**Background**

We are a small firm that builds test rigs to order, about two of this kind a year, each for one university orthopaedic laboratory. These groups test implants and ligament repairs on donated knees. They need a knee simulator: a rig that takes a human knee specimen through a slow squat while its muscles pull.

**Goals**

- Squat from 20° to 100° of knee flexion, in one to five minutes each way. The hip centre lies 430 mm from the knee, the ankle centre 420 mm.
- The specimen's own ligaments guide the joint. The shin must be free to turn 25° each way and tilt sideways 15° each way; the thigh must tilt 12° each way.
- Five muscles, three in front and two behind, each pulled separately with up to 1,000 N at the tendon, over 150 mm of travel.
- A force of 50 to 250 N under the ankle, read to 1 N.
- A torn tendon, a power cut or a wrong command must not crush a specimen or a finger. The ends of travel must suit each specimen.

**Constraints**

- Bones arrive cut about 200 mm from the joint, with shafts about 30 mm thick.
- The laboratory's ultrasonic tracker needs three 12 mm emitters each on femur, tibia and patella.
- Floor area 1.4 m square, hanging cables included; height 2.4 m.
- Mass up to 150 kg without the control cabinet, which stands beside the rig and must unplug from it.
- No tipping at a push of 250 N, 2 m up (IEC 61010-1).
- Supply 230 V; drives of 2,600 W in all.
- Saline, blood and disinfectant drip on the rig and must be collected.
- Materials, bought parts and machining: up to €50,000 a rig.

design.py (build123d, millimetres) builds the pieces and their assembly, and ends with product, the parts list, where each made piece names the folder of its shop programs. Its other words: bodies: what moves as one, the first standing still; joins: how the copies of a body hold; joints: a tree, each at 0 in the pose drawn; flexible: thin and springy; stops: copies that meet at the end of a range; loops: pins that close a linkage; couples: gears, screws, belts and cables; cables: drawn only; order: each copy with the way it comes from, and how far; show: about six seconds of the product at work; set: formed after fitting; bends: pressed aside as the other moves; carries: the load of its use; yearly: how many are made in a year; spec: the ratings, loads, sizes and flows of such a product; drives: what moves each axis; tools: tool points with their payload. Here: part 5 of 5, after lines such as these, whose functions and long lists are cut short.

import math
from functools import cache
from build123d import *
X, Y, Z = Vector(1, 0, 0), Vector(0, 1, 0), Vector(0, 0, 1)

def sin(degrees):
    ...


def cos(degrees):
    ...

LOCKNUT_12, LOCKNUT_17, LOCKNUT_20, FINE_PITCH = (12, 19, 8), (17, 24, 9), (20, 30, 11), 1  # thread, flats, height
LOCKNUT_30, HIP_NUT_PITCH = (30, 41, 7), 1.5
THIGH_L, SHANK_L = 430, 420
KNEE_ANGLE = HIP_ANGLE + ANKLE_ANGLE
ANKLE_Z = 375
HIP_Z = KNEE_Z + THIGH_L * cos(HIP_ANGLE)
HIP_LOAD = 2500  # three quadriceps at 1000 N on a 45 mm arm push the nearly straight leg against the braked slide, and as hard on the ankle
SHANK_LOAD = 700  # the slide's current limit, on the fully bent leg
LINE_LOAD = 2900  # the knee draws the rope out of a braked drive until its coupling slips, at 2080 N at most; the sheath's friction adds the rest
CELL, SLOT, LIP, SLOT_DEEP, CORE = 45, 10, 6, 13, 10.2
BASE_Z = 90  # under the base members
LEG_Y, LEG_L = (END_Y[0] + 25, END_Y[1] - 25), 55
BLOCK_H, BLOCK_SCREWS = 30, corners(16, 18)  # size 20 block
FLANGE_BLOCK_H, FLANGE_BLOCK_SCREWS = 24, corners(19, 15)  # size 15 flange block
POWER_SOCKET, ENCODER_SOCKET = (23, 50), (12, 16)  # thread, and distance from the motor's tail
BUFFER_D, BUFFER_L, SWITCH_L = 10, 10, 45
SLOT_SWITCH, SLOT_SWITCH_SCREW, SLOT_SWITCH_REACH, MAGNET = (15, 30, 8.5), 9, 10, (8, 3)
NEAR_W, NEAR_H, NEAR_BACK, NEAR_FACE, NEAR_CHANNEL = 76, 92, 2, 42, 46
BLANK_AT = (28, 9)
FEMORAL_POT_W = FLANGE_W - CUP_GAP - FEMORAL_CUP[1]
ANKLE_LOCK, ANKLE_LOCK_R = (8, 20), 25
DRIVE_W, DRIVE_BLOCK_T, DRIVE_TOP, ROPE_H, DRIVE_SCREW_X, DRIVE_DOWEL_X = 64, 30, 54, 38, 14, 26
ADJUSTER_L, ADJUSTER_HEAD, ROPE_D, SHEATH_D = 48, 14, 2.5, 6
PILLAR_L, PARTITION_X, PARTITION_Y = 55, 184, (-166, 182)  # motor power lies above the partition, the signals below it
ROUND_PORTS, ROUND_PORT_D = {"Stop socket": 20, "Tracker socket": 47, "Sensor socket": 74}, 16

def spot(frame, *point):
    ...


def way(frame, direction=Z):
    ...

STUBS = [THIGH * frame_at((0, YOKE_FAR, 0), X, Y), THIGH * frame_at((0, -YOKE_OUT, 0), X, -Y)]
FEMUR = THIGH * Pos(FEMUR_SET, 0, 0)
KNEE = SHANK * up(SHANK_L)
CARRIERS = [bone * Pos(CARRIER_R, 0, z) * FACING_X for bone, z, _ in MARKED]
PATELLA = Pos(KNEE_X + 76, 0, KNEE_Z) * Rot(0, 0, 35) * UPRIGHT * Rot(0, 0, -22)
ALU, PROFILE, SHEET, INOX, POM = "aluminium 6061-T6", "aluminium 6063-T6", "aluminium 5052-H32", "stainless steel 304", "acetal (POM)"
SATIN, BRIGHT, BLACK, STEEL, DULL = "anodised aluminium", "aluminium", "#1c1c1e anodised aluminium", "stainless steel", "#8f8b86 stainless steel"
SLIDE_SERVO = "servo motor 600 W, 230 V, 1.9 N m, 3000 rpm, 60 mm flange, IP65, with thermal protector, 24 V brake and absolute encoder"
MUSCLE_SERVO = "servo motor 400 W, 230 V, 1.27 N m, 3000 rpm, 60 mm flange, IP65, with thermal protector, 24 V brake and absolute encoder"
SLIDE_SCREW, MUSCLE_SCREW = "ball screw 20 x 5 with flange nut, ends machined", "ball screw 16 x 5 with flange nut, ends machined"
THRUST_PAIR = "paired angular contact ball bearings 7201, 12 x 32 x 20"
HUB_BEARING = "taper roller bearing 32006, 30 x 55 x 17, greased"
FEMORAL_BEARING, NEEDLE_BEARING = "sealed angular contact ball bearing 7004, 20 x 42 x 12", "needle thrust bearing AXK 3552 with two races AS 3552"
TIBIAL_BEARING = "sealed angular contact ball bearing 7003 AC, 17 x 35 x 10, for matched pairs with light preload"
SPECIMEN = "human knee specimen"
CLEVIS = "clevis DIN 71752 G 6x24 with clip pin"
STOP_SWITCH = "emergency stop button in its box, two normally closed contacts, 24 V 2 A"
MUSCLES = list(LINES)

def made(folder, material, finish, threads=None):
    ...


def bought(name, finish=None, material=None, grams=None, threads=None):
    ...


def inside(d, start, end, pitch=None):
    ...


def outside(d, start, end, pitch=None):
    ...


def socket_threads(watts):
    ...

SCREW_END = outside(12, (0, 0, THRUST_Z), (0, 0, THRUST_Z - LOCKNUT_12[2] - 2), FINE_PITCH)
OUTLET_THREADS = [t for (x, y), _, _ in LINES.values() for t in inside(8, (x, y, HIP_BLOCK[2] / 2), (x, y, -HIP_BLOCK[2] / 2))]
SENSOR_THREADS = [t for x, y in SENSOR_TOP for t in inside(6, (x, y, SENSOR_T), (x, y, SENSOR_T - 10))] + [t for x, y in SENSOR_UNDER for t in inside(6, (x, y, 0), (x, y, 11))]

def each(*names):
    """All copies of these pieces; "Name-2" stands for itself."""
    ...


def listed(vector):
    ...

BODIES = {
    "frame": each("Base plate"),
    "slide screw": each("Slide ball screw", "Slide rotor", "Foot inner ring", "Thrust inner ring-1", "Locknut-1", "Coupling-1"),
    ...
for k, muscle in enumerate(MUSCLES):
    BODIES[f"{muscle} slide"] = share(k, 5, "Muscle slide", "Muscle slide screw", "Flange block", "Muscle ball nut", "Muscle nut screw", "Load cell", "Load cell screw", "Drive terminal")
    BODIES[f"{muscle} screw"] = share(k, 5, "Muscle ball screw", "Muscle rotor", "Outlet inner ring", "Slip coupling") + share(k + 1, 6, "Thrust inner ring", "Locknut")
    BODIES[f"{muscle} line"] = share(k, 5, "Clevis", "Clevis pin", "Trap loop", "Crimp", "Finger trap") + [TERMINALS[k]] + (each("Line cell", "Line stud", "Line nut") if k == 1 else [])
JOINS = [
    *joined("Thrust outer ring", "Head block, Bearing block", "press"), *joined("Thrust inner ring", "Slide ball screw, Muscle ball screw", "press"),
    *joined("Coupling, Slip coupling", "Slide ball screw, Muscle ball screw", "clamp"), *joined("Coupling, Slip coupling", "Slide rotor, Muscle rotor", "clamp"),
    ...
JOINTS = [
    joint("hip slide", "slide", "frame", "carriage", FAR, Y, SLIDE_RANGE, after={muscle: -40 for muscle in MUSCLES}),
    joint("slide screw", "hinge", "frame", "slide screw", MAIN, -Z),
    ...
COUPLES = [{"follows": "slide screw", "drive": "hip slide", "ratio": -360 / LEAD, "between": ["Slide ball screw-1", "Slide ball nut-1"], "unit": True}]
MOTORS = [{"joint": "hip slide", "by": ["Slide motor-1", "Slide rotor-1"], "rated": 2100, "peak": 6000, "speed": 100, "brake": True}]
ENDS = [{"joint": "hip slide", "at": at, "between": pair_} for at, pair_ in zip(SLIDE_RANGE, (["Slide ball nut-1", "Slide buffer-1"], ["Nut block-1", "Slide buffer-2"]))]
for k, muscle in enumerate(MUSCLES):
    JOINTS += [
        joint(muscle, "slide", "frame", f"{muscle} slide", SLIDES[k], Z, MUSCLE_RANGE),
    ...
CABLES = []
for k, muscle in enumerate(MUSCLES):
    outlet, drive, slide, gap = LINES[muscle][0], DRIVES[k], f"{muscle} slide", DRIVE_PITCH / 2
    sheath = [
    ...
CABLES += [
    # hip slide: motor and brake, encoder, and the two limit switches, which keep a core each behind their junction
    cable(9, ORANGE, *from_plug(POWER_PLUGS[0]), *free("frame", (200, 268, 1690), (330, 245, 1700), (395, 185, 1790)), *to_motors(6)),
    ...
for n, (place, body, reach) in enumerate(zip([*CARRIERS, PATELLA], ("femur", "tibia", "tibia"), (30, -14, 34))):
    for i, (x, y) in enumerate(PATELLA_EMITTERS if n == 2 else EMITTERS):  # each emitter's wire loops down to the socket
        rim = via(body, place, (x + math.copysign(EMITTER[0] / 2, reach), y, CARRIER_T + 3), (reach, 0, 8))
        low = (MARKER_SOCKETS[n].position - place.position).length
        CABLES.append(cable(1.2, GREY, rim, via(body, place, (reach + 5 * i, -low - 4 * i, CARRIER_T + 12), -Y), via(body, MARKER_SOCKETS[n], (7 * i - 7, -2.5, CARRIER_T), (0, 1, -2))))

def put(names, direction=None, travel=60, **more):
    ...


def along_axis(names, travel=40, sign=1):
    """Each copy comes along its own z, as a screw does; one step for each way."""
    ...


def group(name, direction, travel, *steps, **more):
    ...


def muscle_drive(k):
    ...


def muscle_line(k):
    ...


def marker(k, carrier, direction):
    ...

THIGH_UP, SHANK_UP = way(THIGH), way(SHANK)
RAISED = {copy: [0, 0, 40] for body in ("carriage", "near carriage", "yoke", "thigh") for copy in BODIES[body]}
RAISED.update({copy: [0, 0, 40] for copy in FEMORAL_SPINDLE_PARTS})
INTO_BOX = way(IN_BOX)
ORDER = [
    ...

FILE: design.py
    # muscle drives and connector box
    *group("deck", Z, 60,
           put("Deck"), put("Deck bearer", -Z), put("Bearer slot nut", X, 340), along_axis("Bearer screw"), along_axis("Bearer cap", 12),
           *[muscle_drive(k) for k in range(len(MUSCLES))], along_axis("Guard spacer", 20), put("Guard side", Z, 140), along_axis("Guard side screw", 30), put("Drive guard", Z), along_axis("Guard screw"),
           group("connector box", -Z, 140,
                 put("Connector box"), along_axis("Earth stud-1", 20, -1), along_axis("Clinch nut", 10), along_axis("Earth washer-1"), along_axis("Earth nut-1"),
                 along_axis("Power gland, Motor socket"), along_axis(each("Port screw")[:4]), along_axis(each("Gland nut") + each("Port nut")[:4], 30)),
           along_axis("Earth washer-4", 140), along_axis("Box pillar, Bond screw", 140),
           group("amplifier", INTO_BOX, 100, put("Partition"), along_axis("Standoff", 20, -1), along_axis("Amplifier board"), along_axis("Board screw")), along_axis("Box screw", 90),
           along_axis("Cable entry, Data socket, Stop socket, Tracker socket, Sensor socket"), along_axis(each("Port screw")[4:]), along_axis(each("Entry nut", "Socket nut") + each("Port nut")[4:], 16),
           group("lid", -Z, 60, put("Box lid"), along_axis("Earth stud-2", 20, -1), along_axis("Earth washer-3", 20), along_axis("Earth nut-3", 20)), along_axis("Lid screw", 14)),
    *along_axis("Deck screw"), *along_axis("Motor plug, Encoder plug", 30),
    # The potted specimen goes in with the hip raised; its knee and the hip then bend to enter the femoral cup
    *group("specimen", SHANK_UP, 26,
           put("Femur, Tibia"), along_axis("Femoral pot, Tibial pot", 100, -1), along_axis("Pot screw", 30), put("Bone cement", in_place="poured"), aside=RAISED),
    *along_axis("Clamp screw", 20), *along_axis("Draw bolt", 60),
    *marker(0, "Marker carrier-1", way(CARRIERS[0])), *marker(1, "Marker carrier-2", way(CARRIERS[1])), *put("Marker strap", in_place="wound"),
    *along_axis("Bone pin", 40, -1), *marker(2, "Patella carrier-1", way(PATELLA, X)), *along_axis("Patella washer", 10), *along_axis("Patella screw", 15),
    *[step for k in range(len(MUSCLES)) for step in muscle_line(k)],
]


def squat(knee, sway):
    """The axes at a knee angle, with the leg swung by sway about the plumb line; the tendons act on arms of 45 and 30 mm."""
    height = math.sqrt(THIGH_L ** 2 + SHANK_L ** 2 + 2 * THIGH_L * SHANK_L * cos(knee))
    bend = math.radians(knee - KNEE_ANGLE)
    thigh, shank = [math.degrees(math.asin(length * sin(knee) / height)) for length in (SHANK_L, THIGH_L)]
    twist = lambda lean: round(math.degrees(math.atan2(cos(lean) * sin(sway), cos(sway))), 2)
    return {"hip slide": round(height - HIP_Z + ANKLE_Z, 1), "hip abduction": round(math.degrees(math.asin(sin(thigh) * sin(sway))), 2),
            "femoral rotation": twist(thigh), "tibial rotation": twist(shank), **{m: round(bend * (45 if k < 3 else -30), 1) for k, m in enumerate(MUSCLES)}}


product = {
    "name": "Upright knee squat simulator with five muscle drives",
    "yearly": 2,
    "pieces": {
        "Side member": made("side_member", PROFILE, SATIN),
        "Cross member": made("cross_member", PROFILE, SATIN),
        "End member": made("end_member", PROFILE, SATIN),
        "Member screw": bought("core screw M12 x 30 for a 10 mm slot", "zinc steel", "steel", 28, outside(12, (0, 0, -LIP - 0.5), (0, 0, -30))),
        "Member cap": bought("soft end cap 45 x 90", "black rubber", "rubber EPDM", 20),
        "Leg": made("leg", PROFILE, SATIN),
        "Levelling foot": bought("levelling foot 80, M12, with locknut", "black plastic", "steel", 190, outside(12, (0, 0, BASE_Z - LEG_L), (0, 0, BASE_Z - LEG_L + 20))),
        "Post screw": bought("core screw M12 x 30 for a 10 mm slot", "zinc steel", "steel", 28, outside(12, (0, 0, -LIP - 0.5), (0, 0, -30))),
        "Base plate": made("base_plate", ALU, SATIN),
        "Base plate screw": bought("ISO10642 M8x25", STEEL),
        "Base slot nut": bought("slot nut M8 with spring ball for a 10 mm slot", "zinc steel", "steel", 15, inside(8, (0, 0, -1), (0, 0, -9.8))),
        "Near upright": made("near_upright", PROFILE, SATIN),
        "Upright screw": bought("ISO4762 M12x35", STEEL),
        "Far upright": made("far_upright", PROFILE, SATIN),
        "Corner bracket": bought("die-cast corner bracket 45 x 45", "aluminium", "aluminium", 70),
        "Bracket screw": bought("ISO4762 M8x16", STEEL),
        "Bracket slot nut": bought("slot nut M8 with spring ball for a 10 mm slot", "zinc steel", "steel", 15, inside(8, (0, 0, -1), (0, 0, -9.8))),
        "Drip tray": bought("deep-drawn pan GN 2/3, 40 deep", STEEL, "stainless steel", 900),
        "Deck": made("deck", ALU, SATIN),
        "Deck screw": bought("ISO4762 M12x30", STEEL),
        "Deck bearer": made("deck_bearer", PROFILE, SATIN),
        "Bearer cap": bought("soft end cap 45 x 45", "black rubber", "rubber EPDM", 10),
        "Bearer screw": bought("ISO4762 M8x20", STEEL),
        "Bearer slot nut": bought("slot nut M8 with spring ball for a 10 mm slot", "zinc steel", "steel", 15, inside(8, (0, 0, -1), (0, 0, -9.8))),
        "Thrust outer ring": bought(THRUST_PAIR, STEEL, "steel", 50),
        "Thrust inner ring": bought(THRUST_PAIR, STEEL, "steel", 24),
        "Thrust shim": bought("laminated shim ring 26 x 32 x 1.2, leaves of 0.025, peeled to size", STEEL, "stainless steel", 1),
        "Locknut": bought("bearing locknut M12x1 with set screw", "blackened steel", "steel", 12, inside(12, (0, 0, 0), (0, 0, LOCKNUT_12[2]), FINE_PITCH)),
        "Coupling": bought("bellows coupling 32 x 46 with clamp hubs, bores 14 and 10, 6 N m", STEEL, "aluminium", 65),
        "Slip coupling": bought("torque-limiting bellows coupling 42 x 46, ball detent, with clamp hubs, bores 14 and 10, set to 1.4 N m within 5%", STEEL, "steel", 130),
        "Motor bell": made("motor_bell", ALU, BLACK),
        "Motor screw": bought("ISO4762 M5x80", STEEL),
        "Column": made("column", PROFILE, SATIN),
        "Slit seal": {**bought("self-adhesive lip seal strip, 10 wide, cut to 1200", "grey rubber", "rubber NBR", 25), "flexible": True},
        "Slot plate": bought("pressure plate with spring ball for a 10 mm slot, M8", "zinc steel", "steel", 10),
        "Column screw": bought("ISO4762 M8x20", STEEL),
        "Far rail": bought("ball rail HGR20 x 1060", STEEL, "steel", 2340),
        "Far rail screw": bought("ISO4762 M5x16", STEEL),
        "Foot block": made("foot_block", ALU, BLACK),
        "Foot block screw": bought("ISO4762 M8x50", STEEL),
        "Column stand": made("column_stand", ALU, BLACK),
        "Stand screw": bought("ISO4762 M10x90", STEEL),
        "Head block": made("head_block", ALU, BLACK),
        "Head block screw": bought("ISO4762 M8x50", STEEL),
        "Foot outer ring": bought("BEARING 6002", "blackened steel"),
        "Foot inner ring": bought("BEARING 6002"),
        "Slide motor": bought(SLIDE_SERVO, "black paint", "steel", 1700, socket_threads(600)),
        "Slide rotor": bought(SLIDE_SERVO, STEEL, "steel", 450),
        "Slide ball screw": bought(SLIDE_SCREW, STEEL, "steel", 2750, SCREW_END),
        "Slide ball nut": bought(SLIDE_SCREW, STEEL, "steel", 310),
        "Slide nut screw": bought("ISO4762 M6x20", STEEL),
        "Nut block": made("nut_block", ALU, BLACK),
        "Neck screw": bought("ISO4762 M8x25", STEEL),
        "Switch magnet": bought("MAGNET 8x3", "nickel"),
        "Stop block": made("stop_block", ALU, SATIN),
        "Stop clamp": made("stop_clamp", "stainless steel 303", STEEL),
        "Stop screw": bought("ISO10642 M8x30", STEEL),
        "Slide buffer": bought("rubber buffer 10 x 10 with M4 stud", "black rubber", "rubber", 2, outside(4, (0, 0, 0), (0, 0, -6))),
        "Slide switch": bought("magnetic proximity switch for an 8 mm slot, with lamp, repeats within 0.1 mm, 24 V, normally closed", "grey plastic", "PA6", 8,
                               inside(3, (0, SLOT_SWITCH_SCREW, 0), (0, SLOT_SWITCH_SCREW, -SLOT_SWITCH[2]))),
        "Slide switch screw": bought("ISO4026 M3x10", STEEL),
        "Guide block": bought("ball guide block HGH20CA", STEEL, "steel", 300, [t for x, y in BLOCK_SCREWS for t in inside(5, (x, y, BLOCK_H), (x, y, BLOCK_H - 7))]),
        "Carriage": made("carriage", ALU, SATIN),
        "Carriage screw": bought("ISO4762 M5x16", STEEL),
        "End cap": made("end_cap", POM, "black plastic"),
        "End cap screw": bought("ISO4762 M4x12", STEEL),
        "Hub plate": made("hub_plate", ALU, BRIGHT),
        "Hub plate screw": bought("ISO4762 M8x30", STEEL),
        "Hub plate dowel": bought("ISO2338 6x16"),
        "Hub": made("hub", ALU, BRIGHT),
        "Hub screw": bought("ISO10642 M6x20", STEEL),
        "Slot bar": made("slot_bar", "stainless steel 303", STEEL),
        "Near rail": bought("ball rail HGR20 x 1240", STEEL, "steel", 2740),
        "Near rail screw": bought("ISO4762 M5x20", STEEL),
        "Near carriage": made("near_carriage", ALU, SATIN),
        "Near carriage screw": bought("ISO4762 M5x12", STEEL),
        "Near cap": made("near_cap", POM, "black plastic"),
        "Near cap screw": bought("ISO4762 M4x12", STEEL),
        "Side guard": made("side_guard", INOX, DULL),
        "Side guard screw": bought("ISO7380 M5x10", STEEL),
        "Near block": made("near_block", ALU, BRIGHT, inside(6, (-BLANK_AT[0], NEAR_H / 2, BLANK_AT[1]), (-BLANK_AT[0], NEAR_H / 2 - 8, BLANK_AT[1]))),
        "Near block screw": bought("ISO4762 M6x20", STEEL),
        "Blanking screw": bought("nylon blanking screw M6 with domed head", "white plastic", "PA6", 1, outside(6, (0, 0, 0), (0, 0, -6))),
        "Cable flag": made("cable_flag", SHEET, "#8a8c9c anodised aluminium"),
        "Tie mount": bought("self-adhesive cable tie mount 11 x 11, with its tie", "grey plastic", "PA6", 1),
        "Flag screw": bought("ISO7380 M4x8", STEEL),
        "Hip outer ring": bought("BEARING 6004", "blackened steel"),
        "Hip inner ring": bought("BEARING 6004"),
        "Hub outer ring": bought(HUB_BEARING, STEEL, "steel", 60),
        "Hub inner ring": bought(HUB_BEARING, STEEL, "steel", 110),
        "Yoke": made("yoke", "aluminium 7075-T6", BRIGHT),
        "Far stub": made("far_stub", "stainless steel 303", STEEL),
        "Near stub": made("near_stub", "stainless steel 303", STEEL),
        "Stub screw": bought("ISO10642 M8x25", STEEL),
        "Hip locknut": bought("bearing locknut M30x1.5 with set screw", "blackened steel", "steel", 42, inside(30, (0, 0, 0), (0, 0, LOCKNUT_30[2]), HIP_NUT_PITCH)),
        "Hip stop pin": bought("ISO2338 6x14"),
        "Yoke outer ring": bought("BEARING 6001", "blackened steel"),
        "Yoke inner ring": bought("BEARING 6001"),
        "Hip block": made("hip_block", ALU, BRIGHT, OUTLET_THREADS),
        "Hip bush": made("hip_bush", "stainless steel 303", STEEL),
        "Hip spacer": made("hip_spacer", "stainless steel 303", STEEL),
        "Hip pin": made("hip_pin", "stainless steel 303", STEEL),
        "Hip plug": bought("ISO4026 M20x20", STEEL),
        "Hip pin screw": bought("ISO4026 M5x6", STEEL),
        "Thigh bar": made("thigh_bar", INOX, DULL),
        "Bar top screw": bought("ISO4762 M6x30", STEEL),
        "Femoral flange": made("femoral_flange", "stainless steel 303", STEEL),
        "Bar end screw": bought("ISO4762 M6x16", STEEL),
        "Femoral outer ring": bought(FEMORAL_BEARING, "blackened steel", "steel", 46),
        "Femoral inner ring": bought(FEMORAL_BEARING, STEEL, "steel", 22),
        "Needle cage": bought(NEEDLE_BEARING, STEEL, "steel", 19),
        "Needle race": bought(NEEDLE_BEARING, STEEL, "steel", 9),
        "Femoral cup": made("femoral_cup", "stainless steel 303", STEEL),
        "Femoral locknut": bought("bearing locknut M20x1 with set screw", "blackened steel", "steel", 40, inside(20, (0, 0, 0), (0, 0, LOCKNUT_20[2]), FINE_PITCH)),
        "Femoral washer": bought("ISO7089 M8", STEEL),
        "Femoral clamp screw": bought("ISO4762 M8x25", STEEL),
        "Draw bolt": bought("ISO4762 M10x55", STEEL),
        "Pedestal": made("pedestal", ALU, BRIGHT),
        "Pedestal screw": bought("ISO4762 M8x60", STEEL),
        "Force sensor": bought("six-axis force and torque sensor, 94.5 x 33.3, 3800 N along its axis, 1900 N across, 80 N m, resolves 0.5 N", "black paint", "aluminium", 910, SENSOR_THREADS),
        "Sensor screw": bought("ISO4762 M6x25", STEEL),
        "Adapter plate": made("adapter_plate", ALU, SATIN),
        "Adapter screw": bought("ISO4762 M6x16", STEEL),
        "Slide plate": made("slide_plate", ALU, BLACK),
        "Slide plate screw": bought("ISO7380 M5x16", STEEL),
        "Fork base": made("fork_base", ALU, SATIN),
        "Fork screw": bought("ISO10642 M5x30", STEEL),
        "Cheek": made("cheek", ALU, SATIN),
        "Lock cheek": made("lock_cheek", ALU, SATIN),
        "Ankle lock": bought("knurled thumb screw DIN 464 M8 x 20, unfilled nylon", "red plastic", "PA6", 9, outside(ANKLE_LOCK[0], (0, 0, 0), (0, 0, -ANKLE_LOCK[1]))),
        "Cross block": made("cross_block", "stainless steel 303", DULL),
        "Ankle outer ring": bought("BEARING 6002", "blackened steel"),
        "Ankle inner ring": bought("BEARING 6002"),
        "Pivot sleeve": made("pivot_sleeve", "stainless steel 303", STEEL),
        "Pivot screw": bought("ISO4762 M6x30", STEEL),
        "Ankle stop pin": bought("ISO2338 6x12"),
        "Cage plate": made("cage_plate", ALU, BRIGHT),
        "Lug": made("lug", ALU, BRIGHT),
        "Lug screw": bought("ISO4762 M4x20", STEEL),
        "Top plate": made("top_plate", ALU, BRIGHT),
        "Top plate screw": bought("ISO4762 M5x20", STEEL),
        "Guard bar": made("guard_bar", ALU, BRIGHT),
        "Cage screw": bought("ISO4762 M6x130", STEEL),
        "Spindle housing": made("spindle_housing", ALU, BLACK),
        "Housing screw": bought("ISO4762 M4x16", STEEL),
        "Tibial outer ring": bought(TIBIAL_BEARING, "blackened steel", "steel", 25),
        "Tibial inner ring": bought(TIBIAL_BEARING, STEEL, "steel", 12),
        "Tibial spacer": made("tibial_spacer", "stainless steel 303", STEEL),
        "Shaft seal": bought("radial shaft seal 20 x 35 x 7", "black rubber", "rubber NBR", 7),
        "Tibial spindle": made("tibial_spindle", "stainless steel 303", STEEL),
        "Tibial locknut": bought("bearing locknut M17x1 with set screw", "blackened steel", "steel", 20, inside(17, (0, 0, 0), (0, 0, LOCKNUT_17[2]), FINE_PITCH)),
        "Lock screw": bought("ISO4762 M4x12", STEEL),
        "Clamp screw": bought("ISO4026 M5x16", STEEL),
        "Tibial cup": made("tibial_cup", "stainless steel 303", STEEL),
        "Cup screw": bought("ISO4762 M6x12", STEEL),
        "Drain tube": made("drain_tube", "PP", "white plastic"),
        "Drain plug": bought("silicone plug for 50 mm pipe, with a 9 mm hose tail", "white rubber", "silicone", 20),
        "Drain strap": bought("hook-and-loop strap 20 wide", "black fabric", "fabric", 4),
        "Drip funnel": {**bought("disposable drip funnel, polyethylene film", "clear", "LDPE", 8), "flexible": True},
        "Femoral pot": made("femoral_pot", ALU, BRIGHT),
        "Tibial pot": made("tibial_pot", ALU, BRIGHT),
        "Pot screw": bought("ISO4026 M6x25", STEEL),
        "Bone cement": bought("PMMA potting resin, poured", "#ead9b0 plastic", "resin", 120),
        "Femur": bought(SPECIMEN, "#cf6547 plastic", "bone", 560),
        "Tibia": bought(SPECIMEN, "#de9a74 plastic", "bone", 720),
        "Marker carrier": made("marker_carrier", "PA12", "black plastic"),
        "Marker strap": bought("hook-and-loop strap 20 wide, padded", "black fabric", "fabric", 6),
        "Patella carrier": made("patella_carrier", "PA12", "black plastic"),
        "Bone pin": bought("bone pin 4 x 40", STEEL, "stainless steel", 4),
        "Patella washer": bought("washer ISO 7093 M3", STEEL, "stainless steel", 0.3),
        "Patella screw": bought("TAPPING 2.9x6.5", STEEL),
        "Emitter": bought("ultrasonic emitter 40 kHz, 12 mm", "white plastic", "ABS", 1),
        "Marker socket": bought("four-pole marker socket with plug", "white plastic", "PA6", 2),
        "Marker plug": bought("moulded strain relief of a marker lead", "black rubber", "TPU", 1),
        "Bearing block": made("bearing_block", ALU, SATIN),
        "Outlet block": made("outlet_block", ALU, SATIN, inside(8, (0, ROPE_H, 0), (0, ROPE_H, DRIVE_BLOCK_T))),
        "Drive bed": made("drive_bed", ALU, SATIN),
        "Drive dowel": bought("ISO2338 5x16"),
        "Tie bar": made("tie_bar", ALU, SATIN),
        "Tie screw": bought("ISO4762 M6x16", STEEL),
        "Drive screw": bought("ISO4762 M8x40", STEEL),
        "Drive rail": bought("ball rail HGR15 x 230", STEEL, "steel", 330),
        "Drive rail screw": bought("ISO4762 M4x20", STEEL),
        "Flange block": bought("ball guide block HGW15CC", STEEL, "steel", 170, [t for x, y in FLANGE_BLOCK_SCREWS for t in inside(5, (x, y, FLANGE_BLOCK_H), (x, y, FLANGE_BLOCK_H - 9))]),
        "Muscle slide": made("muscle_slide", ALU, SATIN),
        "Muscle slide screw": bought("ISO4762 M5x60", STEEL),
        "Muscle motor": bought(MUSCLE_SERVO, "black paint", "steel", 1350, socket_threads(400)),
        "Muscle rotor": bought(MUSCLE_SERVO, STEEL, "steel", 380),
        "Muscle ball screw": bought(MUSCLE_SCREW, STEEL, "steel", 405, SCREW_END),
        "Muscle ball nut": bought(MUSCLE_SCREW, STEEL, "steel", 190),
        "Muscle nut screw": bought("ISO4762 M5x16", STEEL),
        "Outlet outer ring": bought("BEARING 6000", "blackened steel"),
        "Outlet inner ring": bought("BEARING 6000"),
        "Drive buffer": bought("rubber buffer 10 x 10 with M4 stud", "black rubber", "rubber", 2, outside(4, (0, 0, 0), (0, 0, -6))),
        "Drive stop": bought("ISO4762 M8x12", STEEL),
        "Drive switch": bought("inductive proximity switch M8x1, 3 mm range on all metals, 24 V, normally closed", "chrome", "brass", 15, outside(8, (0, 0, 0), (0, 0, -SWITCH_L), 1)),
        "Switch nut": bought("ISO4035 M8x1", "nickel"),
        "Load cell": bought("tension load cell 2 kN, safe to 3 kN, M6, 350 ohm bridge", STEEL, "stainless steel", 80, inside(6, (0, 0, 0), (0, 0, 11)) + inside(6, (0, 0, 30), (0, 0, 19))),
        "Load cell screw": bought("ISO4762 M6x25", "zinc steel"),
        "Drive terminal": bought("swageless cone terminal M6 for 2.5 mm rope", STEEL, "stainless steel", 14, outside(6, (0, 0, 0), (0, 0, -9))),
        "Drive adjuster": bought("Bowden cable adjuster M8 x 48", STEEL, "stainless steel", 20, outside(8, (0, 0, 0), (0, 0, -ADJUSTER_L))),
        "Drive adjuster nut": bought("ISO4032 M8"),
        "Drive guard": made("drive_guard", "acrylic", "clear"),
        "Guard screw": bought("ISO7380 M4x12", STEEL),
        "Guard side": made("guard_side", "acrylic", "clear"),
        "Guard spacer": bought("spacer sleeve 4.3 x 10 x 11", "black plastic", "PA6", 1),
        "Guard side screw": bought("ISO7380 M4x25", STEEL),
        "Hip adjuster": bought("Bowden cable adjuster M8 x 48", STEEL, "stainless steel", 20, outside(8, (0, 0, 0), (0, 0, -ADJUSTER_L))),
        "Hip adjuster nut": bought("ISO4032 M8"),
        "Wiper boot": bought("rubber wiper boot for an M8 cable adjuster", "black rubber", "rubber", 1),
        "Line terminal": bought("swage terminal M6 for 2.5 mm rope", STEEL, "stainless steel", 6, outside(6, (0, 0, 0), (0, 0, -6))),
        "Long terminal": bought("long swage terminal M6 for 2.5 mm rope", STEEL, "stainless steel", 16, outside(6, (0, 0, 0), (0, 0, -6))),
        "Line cell": bought("miniature tension load cell 3 kN, safe to 4.5 kN, M6, 350 ohm bridge", "#d81ea5 paint", "stainless steel", 45, inside(6, (0, 0, 0), (0, 0, 6.5)) + inside(6, (0, 0, 14), (0, 0, 7.5))),
        "Line stud": bought("ROD M6x16"),
        "Line nut": bought("ISO4035 M6", STEEL),
        "Clevis": bought(CLEVIS, STEEL, "stainless steel", 21, inside(6, (0, 0, 0), (0, 0, 12))),
        "Clevis pin": bought(CLEVIS, STEEL, "stainless steel", 4),
        "Trap loop": bought("wire rope eye for a finger trap, 2 mm 7 x 7, grade 1960", STEEL, "stainless steel", 3),
        "Crimp": {**made("crimp", "copper", "copper"), "set": True},
        "Finger trap": bought("finger trap 10 x 100 of braided stainless wire", "#e6d5a8 fabric", "stainless steel", 9),
        "Connector box": made("connector_box", SHEET, SATIN),
        "Box pillar": bought("hexagon spacer M5 x 55, male and female", "nickel", "brass", 24, outside(5, (0, 0, 0), (0, 0, -10)) + inside(5, (0, 0, PILLAR_L), (0, 0, PILLAR_L - 10))),
        "Partition": made("partition", SHEET, BRIGHT),
        "Box screw": bought("ISO7380 M5x10", STEEL),
        "Box lid": made("box_lid", SHEET, SATIN),
        "Lid screw": bought("ISO7045 M3x6", STEEL),
        "Clinch nut": bought("CLINCH M3"),
        "Standoff": bought("STANDOFF M3x8"),
        "Amplifier board": made("amplifier_board", "FR4", "green plastic"),
        "Board screw": bought("ISO7045 M3x6", STEEL),
        "Cable entry": bought("multi-cable gland M25x1.5, four cables, with blanking pins", "grey plastic", "PA6", 16, outside(25, (0, 0, 0), (0, 0, -8), 1.5)),
        "Entry nut": bought("locknut M25x1.5", "grey plastic", "PA6", 2, inside(25, (0, 0, 0), (0, 0, 4), 1.5)),
        "Power gland": bought("EMC cable gland M20x1.5 with strain relief, for 7 to 12 mm", "nickel", "brass", 32, outside(20, (0, 0, 0), (0, 0, -8), 1.5)),
        "Gland nut": bought("toothed EMC locknut M20x1.5", "nickel", "brass", 5, inside(20, (0, 0, 0), (0, 0, 3), 1.5)),
        "Motor socket": bought("heavy-duty connector socket, size 16 B, 32 poles and earth, 500 V 16 A", "#8d9196 paint", "aluminium", 210),
        "Data socket": bought("heavy-duty connector socket, size 10 B, 75 signal poles, 24 V", "#8d9196 paint", "aluminium", 160),
        "Port screw": bought("ISO4762 M4x12", STEEL),
        "Port nut": bought("ISO4032 M4", STEEL),
        "Stop socket": bought("panel socket M12, B-coded, 5 poles, 24 V 4 A", "nickel", "brass", 14, outside(ROUND_PORT_D, (0, 0, 0), (0, 0, -9), 1.5)),
        "Tracker socket": bought("panel socket M12, A-coded, 17 poles, 24 V", "nickel", "brass", 14, outside(ROUND_PORT_D, (0, 0, 0), (0, 0, -9), 1.5)),
        "Sensor socket": bought("panel socket M12, A-coded, 12 poles, 24 V", "nickel", "brass", 14, outside(ROUND_PORT_D, (0, 0, 0), (0, 0, -9), 1.5)),
        "Socket nut": bought("locknut M16x1.5", "nickel", "brass", 3, inside(ROUND_PORT_D, (0, 0, 0), (0, 0, 3), 1.5)),
        "Earth stud": bought("STUD M4x12"),
        "Earth washer": bought("toothed lock washer DIN 6797 A 4.3", STEEL, "stainless steel", 0.2),
        "Bond screw": bought("ISO7380 M4x10", STEEL),
        "Earth nut": bought("ISO4032 M4", STEEL),
        "Motor plug": bought("servo power plug M23, 5 poles and earth, 630 V 20 A", "nickel", "zinc", 60, inside(POWER_SOCKET[0], (0, 0, 0), (0, 0, -10), 1)),
        "Encoder plug": bought("encoder plug M12, 8 poles, screened", "nickel", "zinc", 20, inside(ENCODER_SOCKET[0], (0, 0, 0), (0, 0, -10), 1)),
        "Cable clip": bought("twist-in cable clip for 10 mm slots, three cables", "black plastic", "PA6", 6),
        "Socket block": bought("block of three separate screened M12 through-sockets, differently coded, 24 V 2 A", "black plastic", "PA6", 90),
        "Stop button box": bought(STOP_SWITCH, "yellow plastic", "PC", 150),
        "Stop button": bought(STOP_SWITCH, "red plastic", "PC", 30),
        "Marker junction": bought("cable adapter for three ultrasonic marker triplets", "grey plastic", "ABS", 70),
        "Switch junction": bought("two-way M8 sensor junction, a core for each signal, 24 V", "black plastic", "PA6", 40),
        "Junction screw": bought("ISO4762 M4x16", STEEL),
        "Junction slot nut": bought("slot nut M4 with spring ball for a 10 mm slot", "zinc steel", "steel", 16, inside(4, (0, 0, -1), (0, 0, -9.8))),
        "Column slot nut": bought("slot nut M4 with spring ball for an 8 mm slot", "zinc steel", "steel", 11, inside(4, (0, 0, -1), (0, 0, -7.8))),
    },
    "bodies": BODIES,
    # The ropes' terminals, the hip plug, and all screws on turning parts but those that the operator sets, go in with threadlocker.
    "joins": JOINS,
    "joints": JOINTS,
    "loops": [
        {"between": ["femur", "tibia"], "at": listed(KNEE.position), "axis": [0, 1, 0], "type": "ball"},  # the specimen's knee also rolls and slides
        {"between": ["yoke", "near carriage"], "at": listed(STUBS[1].position), "axis": [0, 1, 0]},
    ],
    "couples": COUPLES,
    "bends": [[seal, "Nut block-1"] for seal in each("Slit seal")],
    "stops": ENDS,
    "drives": MOTORS,
    "tools": [{"on": "Femoral cup-1", "at": listed(spot(FEMUR, 0, 0, FEMORAL_POT_W)), "payload_kg": 25}],
    # The six servo drives, the controller and the tracker stand in a cabinet of their own; the rig's cables end at the connector box.
    # Rails: 230 V feeds the drives through the cabinet's isolator, 16 A breaker and residual-current breaker.
    #   The slide's gives 4.5 A (13.5 A peak), each muscle's 2.8 A (8.4 A peak), through 1.5 mm2 cores, 20 A plugs and 16 A contacts.
    #   24 V 5 A feeds six brakes (0.3 A each), twelve limit switches, the ankle sensor and the amplifier board, which makes 5 V 0.5 A for six bridges.
    # The cabinet has five leads, and no two of their plugs can change places:
    #   Motor socket, 32 poles: three phases and two brake cores of each orange cable (ways 2 to 6, the muscles; way 7, the hip slide), and earth.
    #   Data socket, 70 of 75 poles: six cores of each green cable (four for the encoder, two for the thermal protector), a core of each of the twelve limit switches,
    #     a 24 V pair for each axis's switches and one for the board, and the board's six outputs with their reference pair.
    #   Sensor socket: the ankle sensor's supply and six channels. Tracker socket, 10 of 17 poles: the nine emitters and their return, from the markers' adapter.
    #   Stop socket: the stop button. Its two contacts open a safety relay, which takes the torque off all six drives and drops the brakes.
    # A limit switch goes to its own drive's forward or reverse limit input, not to the relay. It bars that way only: the drive holds, and can be run back off it.
    # Between its switches, each muscle's drive keeps position limits that are set to the specimen before a test.
    # The controller halts all axes at 1330 N or 20 N m on the ankle sensor. While a specimen is fitted, the slide moves at 6 mm/s, and only as long as its key is held.
    # The muscles' load cells go to amplifiers 1 to 5, and the line cell to amplifier 6, each by four cores and a screen.
    "cables": CABLES,
    "order": ORDER,
    "show": [{"move": squat(knee, sway), "seconds": 0.6, "steady": True} for knee, sway in ((KNEE_ANGLE, -8), (KNEE_ANGLE, 7), (KNEE_ANGLE, 0), *[(k, 0) for k in (45, 20, 45, KNEE_ANGLE, 90, 110, KNEE_ANGLE)])],
    "carries": [{"on": ["Hip block-1"], "newtons": 250}],
    "spec": {
        "grams": 139000,
        "volts": 230,
        "watts": 2600,
        "work": [{"drive": "rectus femoris", "by": "motor", "out": "rectus femoris line", "travel": 150, "newtons": 1000, "rated": 1400}],
        "loads": [{"on": "Load cell-2", "newtons": LINE_LOAD, "way": [-1, 0, 0]}, {"on": "Tibial cup-1", "newtons": SHANK_LOAD, "way": [0, 0, -1]},
                  {"on": "Tibial cup-1", "newtons": HIP_LOAD, "way": listed(-SHANK_UP)}, {"on": "Hip block-1", "newtons": HIP_LOAD, "way": [0, 0, 1]}],
    },
}
